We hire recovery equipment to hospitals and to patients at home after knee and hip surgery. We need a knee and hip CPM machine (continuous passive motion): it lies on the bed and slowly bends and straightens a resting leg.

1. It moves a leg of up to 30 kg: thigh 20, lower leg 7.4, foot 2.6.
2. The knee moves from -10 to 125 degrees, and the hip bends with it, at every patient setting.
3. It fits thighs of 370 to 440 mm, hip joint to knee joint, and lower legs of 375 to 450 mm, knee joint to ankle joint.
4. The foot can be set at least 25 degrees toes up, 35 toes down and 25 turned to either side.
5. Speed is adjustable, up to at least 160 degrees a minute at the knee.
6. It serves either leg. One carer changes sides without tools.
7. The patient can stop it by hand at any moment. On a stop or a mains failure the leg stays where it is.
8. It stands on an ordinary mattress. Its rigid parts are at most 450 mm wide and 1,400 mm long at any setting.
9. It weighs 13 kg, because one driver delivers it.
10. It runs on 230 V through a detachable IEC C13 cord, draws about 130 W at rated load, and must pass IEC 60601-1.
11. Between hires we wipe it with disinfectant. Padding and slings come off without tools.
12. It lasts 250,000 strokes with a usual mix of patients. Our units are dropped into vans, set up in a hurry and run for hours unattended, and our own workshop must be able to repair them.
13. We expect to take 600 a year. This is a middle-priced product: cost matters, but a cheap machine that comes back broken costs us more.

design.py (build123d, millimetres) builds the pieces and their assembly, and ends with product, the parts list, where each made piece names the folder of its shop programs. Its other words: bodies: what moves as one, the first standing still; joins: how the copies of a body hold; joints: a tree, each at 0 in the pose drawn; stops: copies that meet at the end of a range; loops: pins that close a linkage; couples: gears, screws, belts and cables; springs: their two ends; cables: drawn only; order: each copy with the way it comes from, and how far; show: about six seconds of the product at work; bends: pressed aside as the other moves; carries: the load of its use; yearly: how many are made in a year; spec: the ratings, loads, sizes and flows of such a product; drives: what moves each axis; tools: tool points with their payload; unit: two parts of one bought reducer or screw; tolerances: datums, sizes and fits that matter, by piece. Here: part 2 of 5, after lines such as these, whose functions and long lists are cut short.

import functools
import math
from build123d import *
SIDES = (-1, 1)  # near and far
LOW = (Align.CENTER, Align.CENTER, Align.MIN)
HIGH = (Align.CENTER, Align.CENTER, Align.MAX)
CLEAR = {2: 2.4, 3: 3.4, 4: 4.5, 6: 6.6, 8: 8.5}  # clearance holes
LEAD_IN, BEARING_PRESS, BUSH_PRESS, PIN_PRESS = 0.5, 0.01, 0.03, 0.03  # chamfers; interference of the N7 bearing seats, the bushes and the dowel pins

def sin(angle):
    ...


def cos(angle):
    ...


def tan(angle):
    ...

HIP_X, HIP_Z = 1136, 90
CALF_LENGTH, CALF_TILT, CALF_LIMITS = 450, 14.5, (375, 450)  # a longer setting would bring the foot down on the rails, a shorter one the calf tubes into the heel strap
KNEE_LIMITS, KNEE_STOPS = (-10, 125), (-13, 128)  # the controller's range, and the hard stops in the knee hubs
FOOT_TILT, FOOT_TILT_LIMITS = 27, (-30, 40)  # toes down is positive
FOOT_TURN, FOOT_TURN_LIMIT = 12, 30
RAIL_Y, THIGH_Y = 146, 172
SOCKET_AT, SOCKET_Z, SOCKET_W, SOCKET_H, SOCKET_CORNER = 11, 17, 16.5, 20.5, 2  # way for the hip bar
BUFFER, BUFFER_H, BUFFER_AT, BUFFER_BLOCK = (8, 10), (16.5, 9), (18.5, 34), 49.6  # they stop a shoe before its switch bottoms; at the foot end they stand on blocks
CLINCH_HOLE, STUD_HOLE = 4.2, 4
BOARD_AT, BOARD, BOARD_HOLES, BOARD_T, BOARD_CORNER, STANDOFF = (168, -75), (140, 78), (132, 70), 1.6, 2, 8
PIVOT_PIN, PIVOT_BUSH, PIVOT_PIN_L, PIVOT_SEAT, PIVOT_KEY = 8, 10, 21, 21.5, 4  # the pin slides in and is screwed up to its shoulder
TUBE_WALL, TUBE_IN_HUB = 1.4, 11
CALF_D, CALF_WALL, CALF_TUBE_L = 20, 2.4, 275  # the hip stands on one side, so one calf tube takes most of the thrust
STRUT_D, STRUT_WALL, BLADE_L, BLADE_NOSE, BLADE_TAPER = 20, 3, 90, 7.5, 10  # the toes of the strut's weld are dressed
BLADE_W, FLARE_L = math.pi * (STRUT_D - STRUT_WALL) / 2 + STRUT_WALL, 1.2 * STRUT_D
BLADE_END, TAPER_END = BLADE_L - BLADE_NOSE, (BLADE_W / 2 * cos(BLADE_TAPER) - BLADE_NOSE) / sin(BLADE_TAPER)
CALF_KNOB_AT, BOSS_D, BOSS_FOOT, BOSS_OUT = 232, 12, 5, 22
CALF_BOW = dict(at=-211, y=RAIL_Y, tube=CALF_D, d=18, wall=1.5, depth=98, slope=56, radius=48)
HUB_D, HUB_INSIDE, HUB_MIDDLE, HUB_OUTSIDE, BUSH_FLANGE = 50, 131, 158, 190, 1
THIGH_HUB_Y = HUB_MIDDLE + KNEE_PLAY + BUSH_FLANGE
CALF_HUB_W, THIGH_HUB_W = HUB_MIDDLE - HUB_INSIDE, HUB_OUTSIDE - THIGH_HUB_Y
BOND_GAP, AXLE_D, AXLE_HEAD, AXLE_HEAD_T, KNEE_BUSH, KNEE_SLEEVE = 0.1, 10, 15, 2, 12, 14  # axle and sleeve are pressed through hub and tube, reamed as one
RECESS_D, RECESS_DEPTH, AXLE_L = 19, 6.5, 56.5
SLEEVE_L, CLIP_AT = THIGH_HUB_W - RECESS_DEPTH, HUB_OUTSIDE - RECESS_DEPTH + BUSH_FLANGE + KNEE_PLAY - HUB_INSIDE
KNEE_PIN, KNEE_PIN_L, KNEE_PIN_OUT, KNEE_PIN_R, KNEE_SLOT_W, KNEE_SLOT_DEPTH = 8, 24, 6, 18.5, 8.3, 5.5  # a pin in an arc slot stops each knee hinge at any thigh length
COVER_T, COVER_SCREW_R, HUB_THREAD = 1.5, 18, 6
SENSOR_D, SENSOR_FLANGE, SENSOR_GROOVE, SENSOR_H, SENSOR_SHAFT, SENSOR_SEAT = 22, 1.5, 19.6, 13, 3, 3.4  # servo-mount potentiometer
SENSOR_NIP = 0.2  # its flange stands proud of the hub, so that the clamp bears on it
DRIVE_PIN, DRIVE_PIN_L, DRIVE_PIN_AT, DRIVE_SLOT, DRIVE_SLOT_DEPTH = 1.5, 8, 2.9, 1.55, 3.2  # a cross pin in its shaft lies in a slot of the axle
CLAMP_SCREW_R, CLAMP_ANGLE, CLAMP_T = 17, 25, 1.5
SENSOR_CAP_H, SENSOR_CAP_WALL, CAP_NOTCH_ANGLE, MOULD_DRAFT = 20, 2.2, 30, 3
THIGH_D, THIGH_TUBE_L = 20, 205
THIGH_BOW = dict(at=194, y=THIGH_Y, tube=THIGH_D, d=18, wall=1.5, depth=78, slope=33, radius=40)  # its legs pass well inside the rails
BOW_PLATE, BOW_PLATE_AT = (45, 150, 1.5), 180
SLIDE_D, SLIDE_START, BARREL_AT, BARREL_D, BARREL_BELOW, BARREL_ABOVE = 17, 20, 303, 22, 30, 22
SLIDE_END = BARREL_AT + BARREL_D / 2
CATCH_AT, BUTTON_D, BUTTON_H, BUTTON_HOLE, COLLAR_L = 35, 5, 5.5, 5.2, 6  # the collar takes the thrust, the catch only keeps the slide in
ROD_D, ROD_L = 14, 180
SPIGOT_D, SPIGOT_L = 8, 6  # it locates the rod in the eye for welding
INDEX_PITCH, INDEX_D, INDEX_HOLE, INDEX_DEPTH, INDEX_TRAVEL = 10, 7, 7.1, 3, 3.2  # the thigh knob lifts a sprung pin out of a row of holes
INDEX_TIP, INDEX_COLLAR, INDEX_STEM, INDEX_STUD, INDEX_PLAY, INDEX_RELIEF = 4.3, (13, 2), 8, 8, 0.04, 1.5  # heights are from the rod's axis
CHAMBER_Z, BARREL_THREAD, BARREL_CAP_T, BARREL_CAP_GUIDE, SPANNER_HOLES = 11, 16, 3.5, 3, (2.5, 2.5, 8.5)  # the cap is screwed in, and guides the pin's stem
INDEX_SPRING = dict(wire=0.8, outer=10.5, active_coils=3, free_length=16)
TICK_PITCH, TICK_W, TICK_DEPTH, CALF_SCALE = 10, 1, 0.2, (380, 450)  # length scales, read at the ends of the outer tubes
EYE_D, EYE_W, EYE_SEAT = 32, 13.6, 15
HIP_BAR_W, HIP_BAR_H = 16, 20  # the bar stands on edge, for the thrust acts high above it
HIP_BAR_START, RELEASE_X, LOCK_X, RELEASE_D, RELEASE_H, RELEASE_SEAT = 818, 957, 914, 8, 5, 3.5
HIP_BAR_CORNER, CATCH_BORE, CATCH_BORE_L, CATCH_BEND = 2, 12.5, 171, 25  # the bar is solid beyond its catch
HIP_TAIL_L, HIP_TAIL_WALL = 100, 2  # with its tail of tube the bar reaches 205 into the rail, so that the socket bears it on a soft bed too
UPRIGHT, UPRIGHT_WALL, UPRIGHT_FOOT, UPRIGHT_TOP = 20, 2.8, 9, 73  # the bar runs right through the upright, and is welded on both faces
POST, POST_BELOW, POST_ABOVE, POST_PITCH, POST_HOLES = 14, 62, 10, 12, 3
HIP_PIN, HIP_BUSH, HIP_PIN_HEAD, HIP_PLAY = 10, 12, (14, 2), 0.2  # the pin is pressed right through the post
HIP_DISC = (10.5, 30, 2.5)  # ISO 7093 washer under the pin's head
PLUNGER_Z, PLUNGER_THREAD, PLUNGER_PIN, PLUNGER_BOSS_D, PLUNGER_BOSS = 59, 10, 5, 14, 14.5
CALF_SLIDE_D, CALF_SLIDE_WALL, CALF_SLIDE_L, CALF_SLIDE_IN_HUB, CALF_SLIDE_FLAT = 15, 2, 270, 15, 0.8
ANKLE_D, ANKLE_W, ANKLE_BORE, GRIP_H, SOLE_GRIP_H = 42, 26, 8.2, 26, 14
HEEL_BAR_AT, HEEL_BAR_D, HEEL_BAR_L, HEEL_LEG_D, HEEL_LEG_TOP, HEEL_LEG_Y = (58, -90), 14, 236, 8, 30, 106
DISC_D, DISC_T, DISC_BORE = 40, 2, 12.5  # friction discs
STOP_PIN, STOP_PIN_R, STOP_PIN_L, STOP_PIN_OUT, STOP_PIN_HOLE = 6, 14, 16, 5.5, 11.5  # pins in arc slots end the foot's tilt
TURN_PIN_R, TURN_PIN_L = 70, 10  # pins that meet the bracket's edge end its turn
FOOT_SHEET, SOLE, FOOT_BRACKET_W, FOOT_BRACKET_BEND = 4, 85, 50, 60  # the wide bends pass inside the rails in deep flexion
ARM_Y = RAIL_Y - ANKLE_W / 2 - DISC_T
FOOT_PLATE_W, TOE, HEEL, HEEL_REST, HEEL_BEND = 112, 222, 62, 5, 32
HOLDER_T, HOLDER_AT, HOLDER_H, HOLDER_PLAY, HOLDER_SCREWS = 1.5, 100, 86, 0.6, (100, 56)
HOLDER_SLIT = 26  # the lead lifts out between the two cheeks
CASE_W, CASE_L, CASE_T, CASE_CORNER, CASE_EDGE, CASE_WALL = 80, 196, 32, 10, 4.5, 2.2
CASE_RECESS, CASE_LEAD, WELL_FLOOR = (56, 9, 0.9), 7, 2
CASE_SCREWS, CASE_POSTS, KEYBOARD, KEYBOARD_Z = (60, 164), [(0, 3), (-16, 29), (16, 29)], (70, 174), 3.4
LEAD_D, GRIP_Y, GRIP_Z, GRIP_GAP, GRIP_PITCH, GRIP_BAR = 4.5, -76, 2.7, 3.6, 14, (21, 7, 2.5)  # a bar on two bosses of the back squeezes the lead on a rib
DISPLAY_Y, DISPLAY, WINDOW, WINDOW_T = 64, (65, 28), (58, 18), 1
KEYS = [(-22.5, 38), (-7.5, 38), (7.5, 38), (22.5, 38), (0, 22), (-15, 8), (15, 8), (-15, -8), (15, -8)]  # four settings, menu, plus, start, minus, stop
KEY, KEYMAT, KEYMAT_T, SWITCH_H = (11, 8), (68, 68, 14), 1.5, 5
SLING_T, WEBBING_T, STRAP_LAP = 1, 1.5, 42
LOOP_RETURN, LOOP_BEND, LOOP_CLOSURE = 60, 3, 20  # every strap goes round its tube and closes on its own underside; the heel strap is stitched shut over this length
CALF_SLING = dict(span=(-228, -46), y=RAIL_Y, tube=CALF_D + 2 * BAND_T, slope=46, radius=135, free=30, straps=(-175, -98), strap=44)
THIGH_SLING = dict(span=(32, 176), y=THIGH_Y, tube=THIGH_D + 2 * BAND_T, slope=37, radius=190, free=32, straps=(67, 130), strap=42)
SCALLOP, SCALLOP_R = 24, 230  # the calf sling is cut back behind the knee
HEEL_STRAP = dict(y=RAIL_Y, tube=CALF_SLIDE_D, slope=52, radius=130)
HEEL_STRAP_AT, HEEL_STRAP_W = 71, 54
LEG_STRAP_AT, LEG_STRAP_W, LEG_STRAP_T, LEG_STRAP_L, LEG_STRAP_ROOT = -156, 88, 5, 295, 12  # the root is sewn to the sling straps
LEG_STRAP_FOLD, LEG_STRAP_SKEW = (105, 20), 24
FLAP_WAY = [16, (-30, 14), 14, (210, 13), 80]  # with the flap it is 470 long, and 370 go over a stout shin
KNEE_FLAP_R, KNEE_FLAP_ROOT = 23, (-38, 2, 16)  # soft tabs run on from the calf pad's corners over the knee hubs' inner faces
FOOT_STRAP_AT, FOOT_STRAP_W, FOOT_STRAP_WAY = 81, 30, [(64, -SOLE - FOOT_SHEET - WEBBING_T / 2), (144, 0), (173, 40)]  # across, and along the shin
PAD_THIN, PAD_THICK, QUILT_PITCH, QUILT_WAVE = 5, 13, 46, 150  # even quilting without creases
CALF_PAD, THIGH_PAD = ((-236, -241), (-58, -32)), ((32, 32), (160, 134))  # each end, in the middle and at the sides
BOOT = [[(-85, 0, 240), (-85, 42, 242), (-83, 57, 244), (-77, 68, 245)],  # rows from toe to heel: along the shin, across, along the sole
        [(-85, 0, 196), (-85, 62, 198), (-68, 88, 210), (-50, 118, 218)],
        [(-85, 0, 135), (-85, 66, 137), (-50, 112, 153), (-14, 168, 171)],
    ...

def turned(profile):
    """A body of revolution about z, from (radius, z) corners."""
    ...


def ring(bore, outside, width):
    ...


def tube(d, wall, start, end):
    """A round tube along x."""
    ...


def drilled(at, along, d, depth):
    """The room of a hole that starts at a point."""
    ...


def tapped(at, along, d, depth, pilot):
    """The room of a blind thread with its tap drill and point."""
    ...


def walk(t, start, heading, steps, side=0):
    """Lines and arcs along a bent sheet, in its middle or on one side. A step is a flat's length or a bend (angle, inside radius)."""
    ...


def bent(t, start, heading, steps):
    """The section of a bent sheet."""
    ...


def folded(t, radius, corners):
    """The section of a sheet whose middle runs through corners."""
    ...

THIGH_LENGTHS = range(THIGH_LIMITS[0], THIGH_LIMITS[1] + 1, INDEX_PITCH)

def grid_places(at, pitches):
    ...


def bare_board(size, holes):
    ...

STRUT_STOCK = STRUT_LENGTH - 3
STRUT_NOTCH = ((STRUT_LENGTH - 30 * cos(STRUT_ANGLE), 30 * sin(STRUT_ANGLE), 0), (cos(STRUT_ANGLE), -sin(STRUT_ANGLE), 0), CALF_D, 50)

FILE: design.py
def strut_flare(inset):
    """From the flat blade to the round tube."""
    with BuildPart() as flare:
        for x, size in ((BLADE_END, (BLADE_W - 2 * inset, 2 * (STRUT_WALL - inset) + 0.1 * bool(inset), 0.04)), (BLADE_END + FLARE_L, (STRUT_D - 2 * inset, STRUT_D - 2 * inset, STRUT_D / 2 - inset - 0.1))):
            with BuildSketch(Plane.YZ.offset(x)):
                RectangleRounded(*size)
        loft(ruled=True)
    return flare.part


def make_strut():
    """Along x from its pivot. The foot is pressed flat to a blade, and the top is notched to the calf tube."""
    with BuildPart() as strut:
        with BuildSketch():
            edge = [(-BLADE_NOSE * sin(BLADE_TAPER), BLADE_NOSE * cos(BLADE_TAPER)), (TAPER_END, BLADE_W / 2), (BLADE_END, BLADE_W / 2)]
            Polygon(*[(x, -y) for x, y in edge], *edge[::-1], align=None)
            Circle(BLADE_NOSE)
        extrude(amount=STRUT_WALL, both=True)
        add(strut_flare(0))
        add(strut_flare(STRUT_WALL), mode=Mode.SUBTRACT)
        add(tube(STRUT_D, STRUT_WALL, BLADE_END + FLARE_L, STRUT_STOCK))
        add(drilled((0, 0, -STRUT_D), (0, 0, 1), PIVOT_BUSH, 2 * STRUT_D), mode=Mode.SUBTRACT)
        add(drilled(*STRUT_NOTCH), mode=Mode.SUBTRACT)
    return strut.part


def bow_corners(bow):
    """The middle line of a bow, across and down, from one side tube's axis to the other's."""
    low = bow["y"] - bow["depth"] / tan(bow["slope"])
    return [(-bow["y"], 0), (-low, -bow["depth"]), (low, -bow["depth"]), (bow["y"], 0)]


def cross_bow(bow):
    with BuildPart() as body:
        with BuildLine(Plane.YZ) as middle:
            FilletPolyline(*bow_corners(bow), radius=bow["radius"])
        with BuildSketch(Plane(middle.wire() @ 0, x_dir=(1, 0, 0), z_dir=middle.wire() % 0)):
            Circle(bow["d"] / 2)
            Circle(bow["d"] / 2 - bow["wall"], mode=Mode.SUBTRACT)
        sweep()
        add([drilled((-20, s * bow["y"], 0), (1, 0, 0), bow["tube"], 40) for s in SIDES], mode=Mode.SUBTRACT)
    return body.part


def make_calf_bow():
    return cross_bow(CALF_BOW)


BOSS_PROFILE = [(BOSS_D / 2, BOSS_FOOT), (BOSS_D / 2, BOSS_OUT - LEAD_IN), (BOSS_D / 2 - LEAD_IN, BOSS_OUT)]


def make_knob_boss():
    with BuildPart() as boss:
        add(turned([(3, BOSS_FOOT), *BOSS_PROFILE, (3, BOSS_OUT)]))
        add(drilled((-BOSS_D, 0, 0), (1, 0, 0), CALF_D, 2 * BOSS_D), mode=Mode.SUBTRACT)
    return boss.part


# Knee

def hub_outside(d, width):
    return [(d / 2 - LEAD_IN, 0), (d / 2, LEAD_IN), (d / 2, width - LEAD_IN), (d / 2 - LEAD_IN, width)]


CALF_HUB_BORE = [(AXLE_HEAD / 2 + 0.2, 0), (AXLE_HEAD / 2 + 0.2, AXLE_HEAD_T), (AXLE_D / 2 + LEAD_IN, AXLE_HEAD_T), (AXLE_D / 2, AXLE_HEAD_T + LEAD_IN), (AXLE_D / 2, CALF_HUB_W)]
CALF_HUB_SOCKET = ((-HUB_D / 2, 0, RAIL_Y - HUB_INSIDE), (1, 0, 0), CALF_D + BOND_GAP, HUB_D / 2 + TUBE_IN_HUB)
CALF_HUB_THREADS = [((0, s * COVER_SCREW_R, 0), (0, 0, 1), 3, HUB_THREAD, HUB_THREAD + 2) for s in SIDES]


KNEE_SLOT_HALF = (KNEE_STOPS[1] - KNEE_STOPS[0]) / 2 - math.degrees((KNEE_SLOT_W - KNEE_PIN) / 2 / KNEE_PIN_R)


def knee_slot():
    with BuildSketch(Plane.XY.offset(CALF_HUB_W)) as slot:
        SlotArc(Edge.make_circle(KNEE_PIN_R, start_angle=-KNEE_SLOT_HALF, end_angle=KNEE_SLOT_HALF), KNEE_SLOT_W)
    return slot.sketch


def make_calf_hub():
    with BuildPart() as hub:
        add(turned(hub_outside(HUB_D, CALF_HUB_W) + CALF_HUB_BORE[::-1]))
        add(drilled(*CALF_HUB_SOCKET), mode=Mode.SUBTRACT)
        add([tapped(*thread) for thread in CALF_HUB_THREADS], mode=Mode.SUBTRACT)
        extrude(knee_slot(), amount=KNEE_SLOT_DEPTH, dir=(0, 0, -1), mode=Mode.SUBTRACT)
    return hub.part


SENSOR_SUNK = SENSOR_FLANGE - SENSOR_NIP
THIGH_HUB_BORE = [(SENSOR_D / 2 + 0.1, THIGH_HUB_W), (SENSOR_D / 2 + 0.1, THIGH_HUB_W - SENSOR_SUNK), (RECESS_D / 2, THIGH_HUB_W - SENSOR_SUNK),
                  (RECESS_D / 2, SLEEVE_L), (KNEE_SLEEVE / 2, SLEEVE_L), (KNEE_SLEEVE / 2, 0)]
THIGH_HUB_SOCKET = ((HUB_D / 2, 0, THIGH_Y - THIGH_HUB_Y), (-1, 0, 0), THIGH_D + BOND_GAP, HUB_D / 2 + TUBE_IN_HUB)
CLAMP_SCREWS = [(s * CLAMP_SCREW_R * cos(CLAMP_ANGLE), s * CLAMP_SCREW_R * sin(CLAMP_ANGLE)) for s in SIDES]
THIGH_HUB_THREADS = [((x, y, THIGH_HUB_W), (0, 0, -1), 3, HUB_THREAD, HUB_THREAD + 2) for x, y in [(0, -COVER_SCREW_R), (0, COVER_SCREW_R), *CLAMP_SCREWS]]
KNEE_PINS = {s: (KNEE_PIN_R * cos(sum(KNEE_STOPS) / 2), -s * KNEE_PIN_R * sin(sum(KNEE_STOPS) / 2)) for s in SIDES}  # one hub serves both sides; the upper hole takes the pin
KNEE_PIN_RELIEF = THIGH_HUB_W - KNEE_PIN_L + KNEE_PIN_OUT


def make_thigh_hub():
    with BuildPart() as hub:
        add(turned(hub_outside(HUB_D, THIGH_HUB_W) + THIGH_HUB_BORE))
        add(drilled(*THIGH_HUB_SOCKET), mode=Mode.SUBTRACT)
        add([tapped(*thread) for thread in THIGH_HUB_THREADS], mode=Mode.SUBTRACT)
        with Locations(*[(x, y, THIGH_HUB_W) for x, y in KNEE_PINS.values()]):
            CounterBoreHole((KNEE_PIN - PIN_PRESS) / 2, KNEE_PIN / 2 + 0.1, KNEE_PIN_RELIEF)
    return hub.part


SLEEVE_PROFILE = [(KNEE_SLEEVE / 2 - 0.3, 0), ((KNEE_SLEEVE + BUSH_PRESS) / 2, 1), ((KNEE_SLEEVE + BUSH_PRESS) / 2, SLEEVE_L)]


def make_knee_sleeve():
    """It pins the thigh tube in its hub, and backs both bushes over their whole length."""
    return turned([(KNEE_BUSH / 2, 0), *SLEEVE_PROFILE, (KNEE_BUSH / 2, SLEEVE_L)])


AXLE_PROFILE = [(AXLE_HEAD / 2, 0), (AXLE_HEAD / 2, AXLE_HEAD_T), (AXLE_D / 2 + 0.02, AXLE_HEAD_T), (AXLE_D / 2 + 0.02, CALF_HUB_W - 0.3),
                (AXLE_D / 2 - 0.02, CALF_HUB_W), (AXLE_D / 2 - 0.02, AXLE_L - 0.3), (AXLE_D / 2 - 0.32, AXLE_L)]
CLIP_GROOVE, CLIP_GROOVE_W, AXLE_HOLE = 9.6, 1.1, 9  # DIN 471 10 x 1


def make_knee_axle():
    with BuildPart() as axle:
        add(turned([(0, 0), *AXLE_PROFILE, (0, AXLE_L)]))
        add(Pos(0, 0, CLIP_AT) * ring(CLIP_GROOVE, AXLE_HEAD, CLIP_GROOVE_W), mode=Mode.SUBTRACT)
        add(drilled((0, 0, AXLE_L), (0, 0, -1), SENSOR_SEAT, AXLE_HOLE), mode=Mode.SUBTRACT)
        with Locations((0, 0, AXLE_L)):
            Box(AXLE_HEAD, DRIVE_SLOT, DRIVE_SLOT_DEPTH, align=HIGH, mode=Mode.SUBTRACT)
    return axle.part

def make_knee_cover():
    with BuildPart() as cover:
        with BuildSketch():
            Circle(HUB_D / 2 - LEAD_IN)
            with Locations(*[(0, s * COVER_SCREW_R) for s in SIDES]):
                Circle(CLEAR[3] / 2, mode=Mode.SUBTRACT)
        extrude(amount=COVER_T)
    return cover.part


def make_sensor_clamp():
    with BuildPart() as clamp:
        with BuildSketch():
            Circle(14.5)
            SlotCenterToCenter(2 * CLAMP_SCREW_R, 9)
            with Locations((0, 14.5)):
                Rectangle(40, 20, mode=Mode.SUBTRACT)
                SlotCenterToCenter(29, SENSOR_GROOVE + 0.4, rotation=90, mode=Mode.SUBTRACT)
            with Locations(*[(s * CLAMP_SCREW_R, 0) for s in SIDES]):
                Circle(CLEAR[3] / 2, mode=Mode.SUBTRACT)
        extrude(amount=CLAMP_T)
    return clamp.part


def sensor_cap_body(inset):
    with BuildPart() as body:
        Cone(HUB_D / 2 - inset, HUB_D / 2 - inset - (SENSOR_CAP_H - inset) * tan(1), SENSOR_CAP_H - inset, align=LOW)
        fillet(body.edges().sort_by(Axis.Z)[-1], 3 - inset)
    return body.part


def sensor_cap_openings():
    with BuildPart() as openings:
        with Locations(*[(0, s * COVER_SCREW_R, 0) for s in SIDES]):
            Cone(CLEAR[3] / 2 + 0.2, CLEAR[3] / 2, SENSOR_CAP_H, align=LOW)
        for z, lean in ((0, 0), (4.4, 0.35)):  # the knee cable leaves here
            with BuildSketch(Plane.XY.offset(z).rotated((0, 0, CAP_NOTCH_ANGLE))):
                with Locations((0, 1.5 - HUB_D / 2)):
                    Rectangle(4.6 - 2 * lean, 5 - 2 * lean)
        loft()
    return openings.part


def make_sensor_cap():
    with BuildPart() as cap:
        add(sensor_cap_body(0))
        add(sensor_cap_body(SENSOR_CAP_WALL), mode=Mode.SUBTRACT)
        with Locations(*[(0, s * COVER_SCREW_R, 0) for s in SIDES]):
            Cone(3.1, 3.4, SENSOR_CAP_H - 1, align=LOW)
        with BuildSketch():  # webs from the bosses to the wall
            with Locations(*[(0, s * (COVER_SCREW_R + 3.7)) for s in SIDES]):
                Rectangle(3.4, 3.6)
        extrude(amount=SENSOR_CAP_H - 1.5, taper=-0.6)
        add(sensor_cap_openings(), mode=Mode.SUBTRACT)
    return cap.part


# Thigh frame and hip

def make_thigh_tube():
    with BuildPart() as body:
        add(tube(THIGH_D, TUBE_WALL, -TUBE_IN_HUB, THIGH_TUBE_L))
        add(drilled((0, -THIGH_D / 2, 0), (0, 1, 0), KNEE_SLEEVE, THIGH_D), mode=Mode.SUBTRACT)
        add(drilled((CATCH_AT, 0, 0), (0, 0, -1), BUTTON_HOLE, THIGH_D), mode=Mode.SUBTRACT)
    return body.part


def make_thigh_bow():
    return cross_bow(THIGH_BOW)


def make_bow_plate():
    """A shallow trough that lies on the thigh bow; its underside is on z = 0."""
    (width, length, t), slope, radius = BOW_PLATE, THIGH_BOW["slope"], THIGH_BOW["radius"]
    middle, inside = bow_corners(THIGH_BOW)[2][0] - radius * tan(slope / 2), radius - THIGH_BOW["d"] / 2 - t
    wing = length / 2 - middle - math.radians(slope) * (inside + t / 2)
    tip = walk(t, (0, t / 2), 0, [middle, (slope, inside), wing])[-1] @ 1
    with BuildPart() as plate:
        with BuildSketch(Plane.YZ):
            add(bent(t, (-tip.X, tip.Y), -slope, [wing, (slope, inside), 2 * middle, (slope, inside), wing]))
        extrude(amount=width / 2, both=True)
        fillet(plate.edges().filter_by(lambda e: abs(e.length - t) < 0.01), 5)
    return plate.part


def make_thigh_slide():
    with BuildPart() as body:
        add(tube(SLIDE_D, TUBE_WALL, SLIDE_START, SLIDE_END))
        add(drilled((CATCH_AT, 0, 0), (0, 0, -1), BUTTON_HOLE, SLIDE_D), mode=Mode.SUBTRACT)
        add(drilled((BARREL_AT, 0, 0), (0, 0, 1), INDEX_D, SLIDE_D), mode=Mode.SUBTRACT)
    return body.part


def make_slide_collar():
    return tube(THIGH_D, TUBE_WALL, 0, COLLAR_L)


BARREL_PROFILE = [(BARREL_D / 2 - 1.5, -BARREL_BELOW), (BARREL_D / 2, 1.5 - BARREL_BELOW), (BARREL_D / 2, BARREL_ABOVE - LEAD_IN), (BARREL_D / 2 - LEAD_IN, BARREL_ABOVE)]


COLLAR_TOP = CHAMBER_Z + INDEX_COLLAR[1]
CAP_FOOT, CAP_TOP = COLLAR_TOP + INDEX_TRAVEL, BARREL_ABOVE + BARREL_CAP_T
SPRING_SEAT, KNOB_SEAT = CAP_TOP - BARREL_CAP_GUIDE, CAP_TOP + 0.5
CHAMBER_D, BARREL_THREAD_L = BARREL_THREAD - 1, 7


def make_clamp_barrel():
    """The index pin's guide is reamed through barrel and slide as one, so that it reaches right down to the rod."""
    with BuildPart() as barrel:
        add(turned([(0, -BARREL_BELOW), *BARREL_PROFILE, (0, BARREL_ABOVE)]))
        add(drilled((-BARREL_D, 0, 0), (1, 0, 0), SLIDE_D + BOND_GAP, 2 * BARREL_D), mode=Mode.SUBTRACT)
        for d, depth in ((BARREL_THREAD, BARREL_THREAD_L), (CHAMBER_D, BARREL_ABOVE - CHAMBER_Z), (INDEX_D, BARREL_ABOVE)):
            add(drilled((0, 0, BARREL_ABOVE), (0, 0, -1), d, depth), mode=Mode.SUBTRACT)
    return barrel.part


CAP_OUTSIDE = [(BARREL_THREAD / 2 - 0.6, CAP_FOOT), (BARREL_THREAD / 2, CAP_FOOT + 0.6), (BARREL_THREAD / 2, BARREL_ABOVE - INDEX_RELIEF), (BARREL_THREAD / 2 - 0.7, BARREL_ABOVE - INDEX_RELIEF),
               (BARREL_THREAD / 2 - 0.7, BARREL_ABOVE), (BARREL_D / 2, BARREL_ABOVE), (BARREL_D / 2, CAP_TOP)]
SPRING_ROOM = INDEX_SPRING["outer"] + 0.5
CAP_SPANNER = [((s * SPANNER_HOLES[2], 0, CAP_TOP), (0, 0, -1), *SPANNER_HOLES[:2]) for s in SIDES]


def make_barrel_cap():
    """Its foot stops the pin's lift before the spring is solid."""
    with BuildPart() as cap:
        add(turned([*CAP_OUTSIDE, (INDEX_STEM / 2, CAP_TOP), (INDEX_STEM / 2, SPRING_SEAT), (SPRING_ROOM / 2, SPRING_SEAT), (SPRING_ROOM / 2, CAP_FOOT)]))
        add([drilled(*hole) for hole in CAP_SPANNER], mode=Mode.SUBTRACT)
    return cap.part


NOSE_R, STEM_R, STUD_TOP = (INDEX_D - INDEX_PLAY) / 2, INDEX_STEM / 2 - INDEX_PLAY, KNOB_SEAT + INDEX_STUD
INDEX_NOSE = [(NOSE_R - LEAD_IN, INDEX_TIP), (NOSE_R, INDEX_TIP + LEAD_IN), (NOSE_R, CHAMBER_Z), (INDEX_COLLAR[0] / 2, CHAMBER_Z)]
INDEX_SHANK = [(INDEX_COLLAR[0] / 2, COLLAR_TOP), (STEM_R, COLLAR_TOP), (STEM_R, KNOB_SEAT), (2.3, KNOB_SEAT), (2.3, KNOB_SEAT + INDEX_RELIEF), (3, KNOB_SEAT + INDEX_RELIEF), (3, STUD_TOP - 0.6), (2.4, STUD_TOP)]


def make_index_pin():
    """A plain nose takes the thrust; the thread only holds the knob."""
    return turned([(0, INDEX_TIP), *INDEX_NOSE, *INDEX_SHANK, (0, STUD_TOP)])


def make_index_spring():
    return ring(INDEX_SPRING["outer"] - 2 * INDEX_SPRING["wire"], INDEX_SPRING["outer"], SPRING_SEAT - COLLAR_TOP)


# The rod lies along z, its shoulder on z = 0. It is welded to the hip eye first; holes and scale are then cut square to the eye's bore.
# For the other leg it is rolled half a turn, which brings the post inboard again, the second row of holes under the pin and the scale outboard.
ROD_HOLES = [length - EYE_SEAT - BARREL_AT for length in THIGH_LENGTHS]
ROD_TICKS = [z + BARREL_AT - SLIDE_END for z in ROD_HOLES[1:]]
ROD_PROFILE = [(SPIGOT_D / 2 - LEAD_IN, -SPIGOT_L), (SPIGOT_D / 2, LEAD_IN - SPIGOT_L), (SPIGOT_D / 2, 0), (ROD_D / 2 - LEAD_IN, 0), (ROD_D / 2, LEAD_IN), (ROD_D / 2, ROD_L - 1), (ROD_D / 2 - 1, ROD_L)]


def make_thigh_rod():
    with BuildPart() as rod:
        add(turned([(0, -SPIGOT_L), *ROD_PROFILE, (0, ROD_L)]))
        with Locations(*[(0, -ROD_D / 2, z) for z in ROD_TICKS]):
            Box(ROD_D, 2 * TICK_DEPTH, TICK_W, mode=Mode.SUBTRACT)
        add([drilled((s * ROD_D / 2, 0, z), (-s, 0, 0), INDEX_HOLE, INDEX_DEPTH) for s in SIDES for z in ROD_HOLES], mode=Mode.SUBTRACT)
    return rod.part


EYE_PROFILE = [(EYE_D / 2 - 1.5, 0), (EYE_D / 2, 1.5), (EYE_D / 2, EYE_W - 1.5), (EYE_D / 2 - 1.5, EYE_W)]


def make_hip_eye():
    with BuildPart() as eye:
        add(turned([(HIP_BUSH / 2, 0), *EYE_PROFILE, (HIP_BUSH / 2, EYE_W)]))
        split(bisect_by=Plane.YZ.offset(-EYE_SEAT))
        add(drilled((-EYE_SEAT, 0, EYE_W / 2), (1, 0, 0), SPIGOT_D + BOND_GAP, SPIGOT_L + LEAD_IN), mode=Mode.SUBTRACT)
    return eye.part


POST_HOLES_Z = [PLUNGER_Z - HIP_Z - k * POST_PITCH for k in range(POST_HOLES)]


def make_hip_post():
    with BuildPart() as post:
        with BuildSketch(Plane.XY.offset(-POST_BELOW)):
            RectangleRounded(POST, POST, 1)
        extrude(amount=POST_BELOW + POST_ABOVE)
        add(drilled((0, -POST / 2, 0), (0, 1, 0), HIP_PIN, POST), mode=Mode.SUBTRACT)
        add([drilled((POST / 2, 0, z), (-1, 0, 0), PLUNGER_PIN + 0.1, POST) for z in POST_HOLES_Z], mode=Mode.SUBTRACT)
    return post.part


HIP_PIN_SEAT = HIP_DISC[2] + POST
HIP_PIN_L = HIP_PIN_SEAT + EYE_W + 2 * BUSH_FLANGE + 3 * HIP_PLAY
HIP_PIN_PROFILE = [(HIP_PIN_HEAD[0] / 2, -HIP_PIN_HEAD[1]), (HIP_PIN_HEAD[0] / 2, 0), (HIP_PIN / 2 + 0.015, 0), (HIP_PIN / 2 + 0.015, HIP_PIN_SEAT - 0.3),
                   (HIP_PIN / 2 - 0.02, HIP_PIN_SEAT), (HIP_PIN / 2 - 0.02, HIP_PIN_L - 0.3), (HIP_PIN / 2 - 0.32, HIP_PIN_L)]
HIP_PIN_THREAD = ((0, 0, HIP_PIN_L), (0, 0, -1), 5, 10.5, 12.5)


def make_hip_pin():
    """Its head lies under z = 0. A screw and washer in its end keep the eye on, and carry no load."""
    with BuildPart() as pin:
        add(turned([(0, -HIP_PIN_HEAD[1]), *HIP_PIN_PROFILE, (0, HIP_PIN_L)]))
        add(tapped(*HIP_PIN_THREAD), mode=Mode.SUBTRACT)
    return pin.part


HIP_BAR_L = HIP_X + UPRIGHT / 2 + 3 - HIP_BAR_START
HIP_BAR_HOLES = [((x - HIP_BAR_START, -HIP_BAR_W / 2, 0), (0, 1, 0), d, HIP_BAR_W + 4) for x, d in ((LOCK_X, BUTTON_HOLE), (RELEASE_X, RELEASE_D + 0.2))]


def make_hip_bar():
    with BuildPart() as bar:
        with BuildSketch(Plane.YZ):
            RectangleRounded(HIP_BAR_W, HIP_BAR_H, HIP_BAR_CORNER)
        extrude(amount=HIP_BAR_L)
        add(drilled((0, 0, 0), (1, 0, 0), CATCH_BORE, CATCH_BORE_L), mode=Mode.SUBTRACT)
        add([drilled(*hole) for hole in HIP_BAR_HOLES], mode=Mode.SUBTRACT)
    return bar.part


def make_hip_bar_tail():
    """Butt-welded to the bar's inner end and ground flush; the catch goes in through it."""
    with BuildPart() as tail:
        with BuildSketch(Plane.YZ):
            RectangleRounded(HIP_BAR_W, HIP_BAR_H, HIP_TAIL_WALL + 0.5)
            RectangleRounded(HIP_BAR_W - 2 * HIP_TAIL_WALL, HIP_BAR_H - 2 * HIP_TAIL_WALL, 0.5, mode=Mode.SUBTRACT)
        extrude(amount=HIP_TAIL_L)
    return tail.part


UPRIGHT_NOTCH = (HIP_BAR_W + BOND_GAP, SOCKET_Z + HIP_BAR_H / 2 - UPRIGHT_FOOT)


def make_hip_upright():
    with BuildPart() as body:
        with BuildSketch():
            RectangleRounded(UPRIGHT, UPRIGHT, UPRIGHT_WALL + 0.5)
            RectangleRounded(UPRIGHT - 2 * UPRIGHT_WALL, UPRIGHT - 2 * UPRIGHT_WALL, 0.5, mode=Mode.SUBTRACT)
        extrude(amount=UPRIGHT_TOP - UPRIGHT_FOOT)
        Box(UPRIGHT, *UPRIGHT_NOTCH, align=LOW, mode=Mode.SUBTRACT)
        add(drilled((0, 0, PLUNGER_Z - UPRIGHT_FOOT), (1, 0, 0), PLUNGER_THREAD + 0.5, UPRIGHT), mode=Mode.SUBTRACT)
    return body.part


PLUNGER_BOSS_PROFILE = [(PLUNGER_BOSS_D / 2, 0), (PLUNGER_BOSS_D / 2, PLUNGER_BOSS - LEAD_IN), (PLUNGER_BOSS_D / 2 - LEAD_IN, PLUNGER_BOSS)]


def make_plunger_boss():
    with BuildPart() as boss:
        add(turned([(PLUNGER_THREAD / 2, 0), *PLUNGER_BOSS_PROFILE, (PLUNGER_THREAD / 2, PLUNGER_BOSS)]))
    return boss.part


# Calf slides and foot cradle

CALF_FLAT_SPAN = (CALF_LIMITS[0] - CALF_KNOB_AT - 3, CALF_LIMITS[1] - CALF_KNOB_AT + 3)
CALF_TICKS = [length - CALF_TUBE_L for length in range(CALF_SCALE[0], CALF_SCALE[1] + 1, TICK_PITCH)]


def make_calf_slide():
    with BuildPart() as body:
        add(tube(CALF_SLIDE_D, CALF_SLIDE_WALL, -CALF_SLIDE_IN_HUB, CALF_SLIDE_L))
        chamfer(body.edges().filter_by(GeomType.CIRCLE).group_by(SortBy.RADIUS)[-1], LEAD_IN)  # into the ankle hub and the calf tube
        with Locations((sum(CALF_FLAT_SPAN) / 2, 0, CALF_SLIDE_D / 2)):  # the knob's tip runs on this flat, whose ends are the stops
            Box(CALF_FLAT_SPAN[1] - CALF_FLAT_SPAN[0], CALF_SLIDE_D, 2 * CALF_SLIDE_FLAT, mode=Mode.SUBTRACT)
        with Locations(*[(x, 0, CALF_SLIDE_D / 2 - CALF_SLIDE_FLAT * (x > CALF_FLAT_SPAN[0])) for x in CALF_TICKS]):  # on the flat, and on the round before it
            Box(TICK_W, CALF_SLIDE_D, 2 * TICK_DEPTH, mode=Mode.SUBTRACT)
        Cylinder(CLEAR[8] / 2, CALF_SLIDE_D, mode=Mode.SUBTRACT)
    return body.part


ANKLE_SOCKET = ((ANKLE_D / 2, 0, ANKLE_W / 2), (-1, 0, 0), CALF_SLIDE_D + BOND_GAP, ANKLE_D / 2 + CALF_SLIDE_IN_HUB)


def make_ankle_hub():
    with BuildPart() as hub:
        add(turned([(ANKLE_BORE / 2, 0), *hub_outside(ANKLE_D, ANKLE_W), (ANKLE_BORE / 2, ANKLE_W)]))
        add(drilled(*ANKLE_SOCKET), mode=Mode.SUBTRACT)
        add(drilled((0, STOP_PIN_R, 0), (0, 0, 1), STOP_PIN - PIN_PRESS, STOP_PIN_HOLE), mode=Mode.SUBTRACT)
    return hub.part


def make_heel_bar():
    return tube(HEEL_BAR_D, TUBE_WALL, -HEEL_BAR_L / 2, HEEL_BAR_L / 2)


def heel_leg_plane(side):
    """From the heel bar's axis, z runs up the leg to the calf slide's axis."""
    foot = Vector(HEEL_BAR_AT[0], side * HEEL_LEG_Y, HEEL_BAR_AT[1])
    return Plane(foot, z_dir=Vector(HEEL_LEG_TOP, side * RAIL_Y, 0) - foot)


HEEL_LEG_L = math.dist((HEEL_BAR_AT[0], HEEL_LEG_Y, HEEL_BAR_AT[1]), (HEEL_LEG_TOP, RAIL_Y, 0))


def heel_leg_notches(side):
    plane = heel_leg_plane(side)
    local = lambda way: plane.to_local_coords(plane.origin + Vector(*way))
    return [(Vector(0, 0, z) - local(way) * 12, local(way), d, 24) for z, way, d in ((0, (0, 1, 0), HEEL_BAR_D), (HEEL_LEG_L, (1, 0, 0), CALF_SLIDE_D))]


def heel_leg(side):
    with BuildPart() as leg:
        Cylinder(HEEL_LEG_D / 2, HEEL_LEG_L, align=LOW)
        add([drilled(*notch) for notch in heel_leg_notches(side)], mode=Mode.SUBTRACT)
    return leg.part


def make_near_heel_leg():
    return heel_leg(-1)


def make_far_heel_leg():
    return heel_leg(1)


def make_friction_disc():
    with BuildPart() as disc:
        with BuildSketch():
            Circle(DISC_D / 2)
            Circle(DISC_BORE / 2, mode=Mode.SUBTRACT)
            with Locations((0, STOP_PIN_R)):
                Circle(STOP_PIN / 2 + 0.1, mode=Mode.SUBTRACT)
        extrude(amount=DISC_T)
    return disc.part


BRACKET_BACK = SOLE + FOOT_SHEET + DISC_T


def make_foot_bracket():
    back, arm, tip = -BRACKET_BACK - FOOT_SHEET / 2, ARM_Y - FOOT_SHEET / 2, ANKLE_D / 2
    with BuildPart() as bracket:
        with BuildSketch():
            add(folded(FOOT_SHEET, FOOT_BRACKET_BEND, [(tip, -arm), (back, -arm), (back, arm), (tip, arm)]))
        extrude(amount=FOOT_BRACKET_W / 2, both=True)
        fillet(bracket.edges().filter_by(Axis.Y).group_by(Axis.X)[-1], tip)
        Box(8.8, 2 * ARM_Y, 8.8, mode=Mode.SUBTRACT)  # necks of the DIN 603 bolts
        for s in SIDES:
            with BuildSketch(Plane.XZ):
                SlotArc(Edge.make_circle(STOP_PIN_R, start_angle=180 + 90 * s - FOOT_TILT_LIMITS[1], end_angle=180 + 90 * s - FOOT_TILT_LIMITS[0]), STOP_PIN + 0.3)
            extrude(amount=-s * ARM_Y, mode=Mode.SUBTRACT)
        add(drilled((-BRACKET_BACK, 0, 0), (-1, 0, 0), ANKLE_BORE, FOOT_SHEET), mode=Mode.SUBTRACT)
    return bracket.part


HOLDER_HOLES = grid_places((0, HOLDER_AT + HOLDER_H / 2), HOLDER_SCREWS)
TURN_PIN_ANGLE = math.degrees(math.acos((FOOT_BRACKET_W + STOP_PIN) / 2 / TURN_PIN_R)) - FOOT_TURN_LIMIT
TURN_PINS = [(s * TURN_PIN_R * sin(TURN_PIN_ANGLE), TURN_PIN_R * cos(TURN_PIN_ANGLE)) for s in SIDES]
SOLE_SEATS = [((0, 0), 8 - PIN_PRESS), *[(at, STOP_PIN - PIN_PRESS) for at in TURN_PINS]]


def make_foot_plate():
    back, under = -SOLE - FOOT_SHEET / 2, -HEEL - FOOT_SHEET / 2
    with BuildPart() as plate:
        with BuildSketch(Plane.XZ):
            add(folded(FOOT_SHEET, HEEL_BEND, [(back, TOE), (back, under), (HEEL_REST, under)]))
        extrude(amount=FOOT_PLATE_W / 2, both=True)
        fillet(plate.edges().filter_by(Axis.X).group_by(Axis.Z)[-1], 35)
        fillet(plate.edges().filter_by(Axis.Z).group_by(Axis.X)[-1], 25)
        add([drilled((-SOLE, y, z), (-1, 0, 0), d, FOOT_SHEET) for (y, z), d in [*SOLE_SEATS, *[(at, 3) for at in HOLDER_HOLES]]], mode=Mode.SUBTRACT)
    return plate.part


def holder_cheek(side):
    """Half of a pocket that is open toward +y. Its flange lies on z = 0; the controller stands on y = 0."""
    t, half, top = HOLDER_T, CASE_W / 2 + HOLDER_PLAY + HOLDER_T / 2, CASE_T + HOLDER_PLAY + HOLDER_T / 2
    with BuildPart() as cheek:
        with BuildSketch(Plane.XZ.offset(-3)):
            add(folded(t, t, [(side * x, z) for x, z in ((HOLDER_SLIT / 2, top), (half, top), (half, t / 2), (FOOT_PLATE_W / 2, t / 2))]))
        extrude(amount=3 - HOLDER_H)
        with BuildSketch(Plane.YZ.offset(side * HOLDER_SLIT / 2)):
            add(folded(t, t, [(4, top), (-t / 2, top), (-t / 2, 4)]))
        extrude(amount=side * (half - 6 - HOLDER_SLIT / 2))
        fillet(cheek.edges().filter_by(Axis.Z).group_by(Axis.Y)[-1].sort_by(lambda e: abs(e.center().X))[0], 8)
        with Locations(*[(y, z - HOLDER_AT, t) for y, z in HOLDER_HOLES if y * side > 0]):
            Hole(CLEAR[3] / 2, t)
    return cheek.part


def make_near_holder_cheek():
    return holder_cheek(1)


def make_far_holder_cheek():
    return holder_cheek(-1)


# Hand controller: each half has its rim on z = 0

def case_body(inset):
    with BuildPart() as body:
        with BuildSketch():
            RectangleRounded(CASE_W - 2 * inset, CASE_L - 2 * inset, CASE_CORNER - inset)
        extrude(amount=CASE_T / 2 - inset, taper=MOULD_DRAFT)
        fillet(body.edges().group_by(Axis.Z)[-1], CASE_EDGE - inset)
    return body.part


def case_ends():
    """A recessed panel in each end, and the way for the lead."""
    width, height, depth = CASE_RECESS
    with BuildPart() as ends:
        for s in SIDES:
            for z, lean in ((0, 0), (height, height * tan(5))):
                with BuildSketch(Plane.XY.offset(z)):
                    with Locations((0, s * (CASE_L / 2 - 0.4 * lean))):
                        Rectangle(width - 2 * lean, 2 * depth - 1.2 * lean)
            loft()
        add(drilled((0, -CASE_L / 2, 0), (0, 1, 0), CASE_LEAD, 2 * CASE_WALL))
    return ends.part


def case_half():
    with BuildPart() as half:
        add(case_body(0))
        add([case_body(CASE_WALL), case_ends()], mode=Mode.SUBTRACT)
    return half.part


CASE_FLOOR = CASE_T / 2 - CASE_WALL


def front_openings():
    with BuildPart() as openings:
        with BuildSketch(Plane.XY.offset(CASE_FLOOR)):
            with Locations((0, DISPLAY_Y)):
                RectangleRounded(*WINDOW, 1)
            with Locations(*KEYS):
                RectangleRounded(KEY[0] + 0.6, KEY[1] + 0.6, 2.3)
        extrude(amount=CASE_WALL)
        with BuildSketch(Plane.XY.offset(CASE_T / 2 - WINDOW_T)):
            with Locations((0, DISPLAY_Y)):
                RectangleRounded(WINDOW[0] + 6.4, WINDOW[1] + 6.4, 2.2)
        extrude(amount=WINDOW_T)
    return openings.part


def make_controller_front():
    foot = KEYBOARD_Z + BOARD_T
    with BuildPart() as front:
        add(case_half())
        with Locations(*[(x, y, foot) for x, y in grid_places((0, 0), CASE_SCREWS)]):
            Cone(2.9, 3.1, CASE_FLOOR - foot + 0.5, align=LOW)
            Cone(1.15, 1.07, CASE_FLOOR - foot, align=LOW, mode=Mode.SUBTRACT)
        add(front_openings(), mode=Mode.SUBTRACT)
    return front.part


def screw_wells():
    with BuildPart() as wells:
        with Locations(*[(x, y, WELL_FLOOR - KEYBOARD_Z) for x, y in grid_places((0, 0), CASE_SCREWS)]):
            Cone(3, 3.3, CASE_T / 2 + KEYBOARD_Z - WELL_FLOOR, align=LOW)
            Cylinder(1.6, WELL_FLOOR, align=HIGH)
    return wells.part


def make_controller_back():
    with BuildPart() as back:
        add(case_half())
        with Locations(*[(x, y, -KEYBOARD_Z) for x, y in grid_places((0, 0), CASE_SCREWS)]):
            Cone(4.4, 4.75, CASE_FLOOR + KEYBOARD_Z + 0.5, align=LOW)
        with Locations(*[(x, y, -KEYBOARD_Z) for x, y in CASE_POSTS]):  # posts under the keys
            Cone(1.2, 1.5, CASE_FLOOR + KEYBOARD_Z + 0.5, align=LOW)
        with BuildSketch(Plane.XY.offset(GRIP_Z + GRIP_GAP)):
            with Locations((0, GRIP_Y)):
                Rectangle(GRIP_PITCH - 4, 1.2)
        extrude(amount=CASE_FLOOR - GRIP_Z - GRIP_GAP + 0.5, taper=-1)
        with Locations(*[(s * GRIP_PITCH / 2, GRIP_Y, GRIP_Z) for s in SIDES]):
            Cone(2.9, 3.1, CASE_FLOOR - GRIP_Z + 0.5, align=LOW)
            Cone(1.15, 1.07, CASE_FLOOR - GRIP_Z, align=LOW, mode=Mode.SUBTRACT)
        add(screw_wells(), mode=Mode.SUBTRACT)
    return back.part


def make_display_window():
    with BuildPart() as window:
        with BuildSketch():
            RectangleRounded(WINDOW[0] + 6, WINDOW[1] + 6, 2)
        extrude(amount=WINDOW_T)
    return window.part


def make_keymat():
    """Its face lies on z = 0, against the inside of the front."""
    with BuildPart() as mat:
        with BuildSketch():
            with Locations((0, KEYMAT[2])):
                RectangleRounded(*KEYMAT[:2], 3)
        extrude(amount=-KEYMAT_T)
        with BuildSketch():
            with Locations(*KEYS):
                RectangleRounded(*KEY, 2)
        extrude(amount=CASE_WALL + 0.4, taper=2)
        with Locations(*[(x, y, -KEYMAT_T) for x, y in KEYS]):  # nubs on the switches
            Cone(1.6, 2, CASE_FLOOR - KEYMAT_T - KEYBOARD_Z - BOARD_T - SWITCH_H - 0.25, align=HIGH)
        with Locations(*[(x, y, -KEYMAT_T) for x, y in grid_places((0, KEYMAT[2]), (KEYMAT[0] - 8, KEYMAT[1] - 8))]):  # legs on the board
            Cone(1.6, 2, CASE_FLOOR - KEYMAT_T - KEYBOARD_Z - BOARD_T, align=HIGH)
    return mat.part


def make_controller_board():
    return bare_board(KEYBOARD, CASE_SCREWS)


# Slings, straps and pads

def hang(sling, lift, radius):
    """Something that hangs between two tubes, its middle lift above a line that touches them: the point beside the near tube, and the flat from there to the sag."""
    slope, off = sling["slope"], sling["tube"] / 2 + lift
    start = (-sling["y"] + off * sin(slope), off * cos(slope))
    return start, (-start[0] - radius * sin(slope)) / cos(slope)


def sling_way(sling, t, lift, radius, free):
    (y, z), flat = hang(sling, lift, radius + t / 2)
    slope = sling["slope"]
    return t, (y + free * cos(slope), z - free * sin(slope)), -slope, [flat - free, (2 * slope, radius), flat - free]


def sling_sheet(sling):
    with BuildPart() as sheet:
        with BuildSketch(Plane.YZ.offset(sling["span"][0])):
            add(bent(*sling_way(sling, SLING_T, WEBBING_T + SLING_T / 2, sling["radius"], sling["free"])))
        extrude(amount=sling["span"][1] - sling["span"][0])
        fillet(sheet.edges().filter_by(lambda e: abs(e.length - SLING_T) < 0.01), 8)
    return sheet.part


def make_calf_sling():
    with BuildPart() as plan:
        add(sling_sheet(CALF_SLING))
        with Locations((CALF_SLING["span"][1] - SCALLOP + SCALLOP_R, 0, 0)):
            Cylinder(SCALLOP_R, 200, mode=Mode.SUBTRACT)
    with BuildPart() as sheet:  # its cut edges stand square to the cloth
        thicken(plan.faces().filter_by(lambda f: f.area > 1000 and f.normal_at().Z < 0), amount=-SLING_T)
    return sheet.part


def make_thigh_sling():
    return sling_sheet(THIGH_SLING)


def strap_loop(d, turn):
    """The steps round a tube and back to the strap's own underside."""
    off, kink = (d + WEBBING_T) / 2, LOOP_BEND + WEBBING_T / 2
    back = (off * (1 + cos(LOOP_RETURN)) - WEBBING_T - 0.1 - kink * (1 - cos(LOOP_RETURN))) / sin(LOOP_RETURN)
    return [(turn * (180 + LOOP_RETURN), d / 2), back, (-turn * LOOP_RETURN, LOOP_BEND)]

def sling_strap(sling):
    """A loop round the tube at the origin. One end is sewn under the sling, and the other closes on it with 50 of hook and loop tape."""
    slope, under, loop = sling["slope"], sling["radius"] + SLING_T, strap_loop(sling["tube"], 1)
    (y, z), flat = hang(sling, WEBBING_T / 2, under + WEBBING_T / 2)
    top, sag = (y + sling["y"], z), math.degrees((sling["free"] + STRAP_LAP - flat) / under)
    end = walk(WEBBING_T, top, -slope, [flat, (sag, under)])[-1] @ 1
    neck = (walk(WEBBING_T, top, 180 - slope, loop)[-1] @ 1 - Vector(top)).dot(Vector(cos(slope), -sin(slope)))
    with BuildPart() as strap:
        with BuildSketch(Plane.YZ):
            add(bent(WEBBING_T, (end.X, end.Y), 180 - slope + sag, [(-sag, under), flat, *loop, flat - neck, (sag, under + WEBBING_T + 0.1)]))
        extrude(amount=sling["strap"] / 2, both=True)
    return strap.part


def make_calf_strap():
    return sling_strap(CALF_SLING)


def make_thigh_strap():
    return sling_strap(THIGH_SLING)


def make_heel_strap():
    t, start, heading, steps = sling_way(HEEL_STRAP, WEBBING_T, WEBBING_T / 2, HEEL_STRAP["radius"], 0)
    end, loop = walk(t, start, heading + 180, [*strap_loop(CALF_SLIDE_D, 1), LOOP_CLOSURE])[-1] @ 1, [*strap_loop(CALF_SLIDE_D, -1), LOOP_CLOSURE]
    with BuildPart() as strap:
        with BuildSketch(Plane.YZ):
            add(bent(t, (end.X, end.Y), heading + 180, [*loop[::-1], *steps, *loop]))
        extrude(amount=HEEL_STRAP_W / 2, both=True)
    return strap.part


LEG_STRAP_Y = RAIL_Y + CALF_SLING["tube"] / 2 + WEBBING_T + LEG_STRAP_T / 2


def make_leg_strap():
    """A straight strip, sewn square to the straps on the far calf tube. To close it, it is drawn straight over the shin and laid on the flap."""
    (angle, radius), skew, half = LEG_STRAP_FOLD, LEG_STRAP_SKEW, LEG_STRAP_W / 2
    across = Plane((0, LEG_STRAP_Y, -LEG_STRAP_ROOT), x_dir=(0, 1, 0), z_dir=(cos(skew), 0, sin(skew)))
    rise, arc = (LEG_STRAP_ROOT + 1) * cos(skew) + half * sin(skew), math.radians(angle) * (radius + LEG_STRAP_T / 2)
    up, fold, over = (across * edge for edge in walk(LEG_STRAP_T, (0, 0), 90, [rise, LEG_STRAP_FOLD, LEG_STRAP_L]))
    crease = lambda point, way: [point + across.z_dir * (way * tan(skew) + s * half / cos(skew)) for s in SIDES]
    before, after = crease(fold @ 0, rise), crease(fold @ 1, rise + arc)
    ahead, rest = over % 0 * cos(skew) + across.z_dir * sin(skew), LEG_STRAP_L - (rise + arc) / cos(skew)
    root, tip = [across.origin + Vector(s * half, 0, 0) for s in SIDES], [point + ahead * (rest - s * half * tan(skew)) for point, s in zip(after, SIDES)]
    panel = lambda a, b: Face(Wire.make_polygon([*a, *b[::-1]]))
    chord = panel(before, after)
    roll = Face.extrude(fold.moved(Pos(across.z_dir * -LEG_STRAP_W)), across.z_dir * 3 * LEG_STRAP_W) & Solid.extrude(chord, (fold @ 0.5 - fold.arc_center) * 2)
    with BuildPart() as strap:
        thicken([panel(root, before), *roll.faces(), panel(after, tip)], amount=LEG_STRAP_T / 2, both=True)
    return strap.part


def make_strap_flap():
    """Sewn to the straps on the near calf tube, it hangs open outside. The leg strap closes on it with hooks and loops."""
    with BuildPart() as flap:
        with BuildSketch(Plane.YZ):
            add(bent(LEG_STRAP_T, (-LEG_STRAP_Y, -LEG_STRAP_ROOT), 90, FLAP_WAY))
        extrude(amount=LEG_STRAP_W / 2, both=True)
        fillet(flap.edges().filter_by(Axis.Y).group_by(Axis.Z)[0], 8)
    return flap.part


def make_knee_flap():
    """A round tab of the calf pad's cloth. Hook tape holds it on the knee cover."""
    x, low, high = KNEE_FLAP_ROOT
    with BuildPart() as flap:
        with BuildSketch(Plane.XZ):
            Circle(KNEE_FLAP_R)
            Polygon((x, low), (0, -KNEE_FLAP_R / 2), (0, KNEE_FLAP_R), (x, high), align=None)
        extrude(amount=LEG_STRAP_T / 2, both=True)
    return flap.part


def make_foot_strap():
    """It lies behind the foot plate and stands open along the boot's sides; its ends close over the instep with hooks and loops."""
    with BuildPart() as strap:
        with BuildSketch():
            add(folded(WEBBING_T, 6, [(x, s * y) for s in SIDES for y, x in FOOT_STRAP_WAY[::s]]))
        extrude(amount=FOOT_STRAP_W / 2, both=True)
    return strap.part


def fitted(grid):
    return Face.make_surface_from_array_of_points(grid, tol=0.45, min_deg=3, max_deg=3)


def lofted(grid):
    return Shell.make_loft([Wire([Edge.make_spline(row, parameters=list(range(len(row))))]) for row in grid]).face()


def quilted(grid, seams, surface, reach=1):
    """A pad on a grid of points that is its back. It is thin along its seams and its hem, and swells between them."""
    rows, columns = len(grid), len(grid[0])
    spot = lambda i, j: grid[min(max(i, 0), rows - 1)][min(max(j, 0), columns - 1)]
    stitches = [tuple(p) for seam in seams for p in seam] + [tuple(p) for p in grid[0] + grid[-1]] + [tuple(row[j]) for row in grid for j in (0, -1)]
    face = []
    for i in range(rows):
        face.append([])
        for j in range(columns):
            here = tuple(grid[i][j])
            away = min(math.dist(here, stitch) for stitch in stitches)
            swell = 1 - 0.45 * math.exp(-((away / 5) ** 2)) - 0.55 * math.exp(-((away / 15) ** 2))
            along, across = (spot(i + reach, j) - spot(i - reach, j)).normalized(), (spot(i, j + reach) - spot(i, j - reach)).normalized()
            hem = along * ((i == 0) - (i == rows - 1)) + across * ((j == 0) - (j == columns - 1))
            face[-1].append(grid[i][j] + along.cross(across).normalized() * (PAD_THIN + (PAD_THICK - PAD_THIN) * swell) + hem * 0.8)
    back, front = Face.make_surface_from_array_of_points(grid, tol=0.05, min_deg=3, max_deg=3), surface(face)
    rims = [*front.edges(), *[edge.reversed() for edge in front.edges()]]
    hems = [Face.make_surface_from_curves(edge, min(rims, key=lambda rim: (rim @ 0 - edge @ 0).length + (rim @ 1 - edge @ 1).length)) for edge in back.edges()]
    with BuildPart() as pad:
        add(Solid(Shell([back, front, *hems])).fix())
    return pad.part


def sling_pad(sling, ends):
    way = Wire(walk(*sling_way(sling, 0, WEBBING_T + SLING_T, sling["radius"], -2)))
    columns, rows = round(way.length / 4), round((ends[1][0] - ends[0][0]) / 4)
    across = [way @ (j / columns) for j in range(columns + 1)]
    x = lambda f, j: sum(share * (end[0] + (end[1] - end[0]) * (2 * j / columns - 1) ** 2) for share, end in zip((1 - f, f), ends))
    grid = [[Vector(x(i / rows, j), p.X, p.Y) for j, p in enumerate(across)] for i in range(rows + 1)]
    middle, count = (ends[0][0] + ends[1][0]) / 2, round((ends[1][0] - ends[0][0]) / QUILT_PITCH / 2) * 2
    fine = [(s, way @ (s / way.length + 0.5)) for s in range(-int(way.length / 2), int(way.length / 2) + 1)]
    seams = [[Vector(middle + QUILT_PITCH * (k - (count - 1) / 2 + 0.42 * (-1) ** k * cos(360 * s / QUILT_WAVE)), p.X, p.Y) for s, p in fine] for k in range(count)]
    return quilted(grid, seams, fitted)


def make_calf_pad():
    return sling_pad(CALF_SLING, CALF_PAD)


def make_thigh_pad():
    return sling_pad(THIGH_SLING, THIGH_PAD)


def smoothed(points, count):
    """Even steps along the curve that rounds off a polygon's corners."""
    for _ in range(3):
        points = [points[0], *[a + (b - a) * f for a, b in zip(points, points[1:]) for f in (0.25, 0.75)][1:-1], points[-1]]
    line = Edge.make_spline(points)
    return [line @ (k / count) for k in range(count + 1)]


def make_foot_pad():
    """A soft boot: sole, heel cup and two flaring sides."""
    rows = [smoothed([Vector(x, -y, z) for x, y, z in row[:0:-1]] + [Vector(*p) for p in row], 72) for row in BOOT]
    grid = [list(row) for row in zip(*[smoothed(list(column), 84) for column in zip(*rows)])]

    def seam(*places):
        """A line of stitches through places: from toe (0) to heel (1), and from the middle (0) to the rim (1)."""
        line = Edge.make_spline([Vector(a, b) for a, b in places])
        for k in range(161):
            a, b, _ = line @ (k / 160)
            for s in SIDES:
                (i, f), (j, g) = divmod(min(a, 0.999) * 84, 1), divmod(36 + s * min(b, 0.999) * 36, 1)
                yield sum((grid[int(i) + p][int(j) + q] * ((f if p else 1 - f) * (g if q else 1 - g)) for p in (0, 1) for q in (0, 1)), Vector())

    seams = [seam((0, 0.7), (0.2, 0.36), (0.45, 0.26), (0.6, 0.18), (0.64, 0)),  # sole
             seam((0.56, 0.21), (0.7, 0.28), (0.8, 0.2), (0.83, 0)),  # heel cup
             seam((0.13, 1), (0.2, 0.66), (0.3, 0.5), (0.45, 0.46), (0.58, 0.58), (0.55, 0.78), (0.38, 0.8), (0.22, 0.64)),  # ankle cushion
             seam((0.74, 0.26), (0.76, 0.6), (0.78, 1)), seam((0.82, 0.14), (0.92, 0.26), (1, 0.32))]
    return quilted(grid, seams, lofted, reach=5)


# Standard parts

CAP_HEADS = {4: (7, 4, 3), 6: (10, 6, 5)}  # across, high, key
BUTTON_HEADS = {3: (5.7, 1.65, 2), 4: (7.6, 2.2, 2.5), 5: (9.5, 2.75, 3)}
PAN_HEADS = {2.2: (4.2, 1.8), 2.9: (5.5, 2.4)}
NUTS = {4: (7, 3.2, 5), 6: (10, 5.2, 7), 8: (13, 6.8, 9.2)}  # across flats, high, high with its insert
WASHERS = {4: (4.3, 9, 0.8), 5: (5.3, 15, 1), 6: (6.4, 12, 1.6)}


def hexagon(across, z, height):
    with BuildPart() as prism:
        with BuildSketch(Plane.XY.offset(z)):
            RegularPolygon(across / 2, 6, major_radius=False)
        extrude(amount=height)
    return prism.part


def shank(d, length):
    return [(0, -length), (0.39 * d, -length), (d / 2, 0.11 * d - length), (d / 2, 0)]


def make_cap_screw(d, length):
    across, high, key = CAP_HEADS[d]
    with BuildPart() as screw:
        add(turned([*shank(d, length), (across / 2, 0), (across / 2, 0.9 * high), (0.45 * across, high), (0, high)]))
        add(hexagon(key, 0.45 * high, high), mode=Mode.SUBTRACT)
    return screw.part


def make_button_screw(d, length):
    across, high, key = BUTTON_HEADS[d]
    with BuildPart() as screw:
        add(turned([*shank(d, length), (across / 2, 0), (across / 2, high), (0, high)]))
        fillet(screw.edges().sort_by(Axis.Z)[-1], 0.85 * high)
        add(hexagon(key, 0.35 * high, high), mode=Mode.SUBTRACT)
    return screw.part


def make_tapping_screw(d, length):
    across, high = PAN_HEADS[d]
    with BuildPart() as screw:
        add(turned([(0, -length), (0.1 * d, -length), (d / 2, 0.8 * d - length), (d / 2, 0), (across / 2, 0), (across / 2, high), (0, high)]))
        fillet(screw.edges().sort_by(Axis.Z)[-1], 0.4 * high)
        with BuildSketch(Plane.XY.offset(high)):
            Rectangle(0.55 * across, 0.12 * across)
            Rectangle(0.12 * across, 0.55 * across)
        extrude(amount=-high / 2, mode=Mode.SUBTRACT)
    return screw.part


def make_set_screw():
    with BuildPart() as screw:
        add(turned([*shank(4, 5), (0, 0)]))
        add(hexagon(2, -2, 2), mode=Mode.SUBTRACT)
    return screw.part


def make_nut(d, locking=True):
    across, high, over_all = NUTS[d]
    with BuildPart() as nut:
        add(hexagon(across, 0, high))
        if locking:
            Cylinder(0.47 * across, over_all, align=LOW)
            fillet(nut.edges().sort_by(Axis.Z)[-1], 0.07 * across)
        Cylinder(d / 2, over_all, align=LOW, mode=Mode.SUBTRACT)
    return nut.part


def make_dowel_pin(d, length):
    return turned([(0, 0), (0.4 * d, 0), (d / 2, 0.1 * d), (d / 2, length - 0.1 * d), (0.4 * d, length), (0, length)])


def make_clinch_stud(d, length):
    return turned([(0, 0), (d / 2, 0), (d / 2, length - 0.1 * d), (0.4 * d, length), (0, length)])


def make_clinch_nut():
    return turned([(1.5, -0.9), (CLINCH_HOLE / 2, -0.9), (CLINCH_HOLE / 2, 0), (3.15, 0), (3.15, 1.5), (1.5, 1.5)])


def make_rubber_foot(height, d=20):
    return turned([(0, -height), (0.42 * d, -height), (d / 2, 0), (0, 0)])


def make_buffer(height):
    with BuildPart() as buffer:
        Box(*BUFFER, height, align=LOW)
        chamfer(buffer.edges().group_by(Axis.Z)[-1], LEAD_IN)
    return buffer.part


def inner_ring(bearing):
    return ring(bearing[0], bearing[1], bearing[3])


def outer_ring(bearing):
    return ring(bearing[1] + 0.1, bearing[2], bearing[3])


def make_flanged_bush(bore, flange, length):
    """Its flange lies on z = 0, its sleeve below."""
    inside, outside = bore / 2 + 0.02, (bore + 2 + BUSH_PRESS) / 2
    return turned([(inside, BUSH_FLANGE - length), (outside - 0.3, BUSH_FLANGE - length), (outside, BUSH_FLANGE - length + 0.5), (outside, 0), (flange / 2, 0), (flange / 2, BUSH_FLANGE), (inside, BUSH_FLANGE)])


def make_circlip():
    with BuildPart() as clip:
        with BuildSketch():
            with Locations((0, 0.3)):
                Circle(6.3)
            with Locations((-2, -6.2), (2, -6.2)):
                Circle(1.6)
                Circle(0.75, mode=Mode.SUBTRACT)
            Circle(CLIP_GROOVE / 2, mode=Mode.SUBTRACT)
            Rectangle(0.9, 9, align=(Align.CENTER, Align.MAX), mode=Mode.SUBTRACT)
        extrude(amount=1)
    return clip.part


def make_carriage_bolt():
    """DIN 603 M8 x 50."""
    with BuildPart() as bolt:
        add(turned([*shank(8, 50), (10, 0), (10, 4.4), (0, 4.4)]))
        fillet(bolt.edges().sort_by(Axis.Z)[-1], 4)
        Box(8.4, 8.4, 4.6, align=HIGH)
    return bolt.part
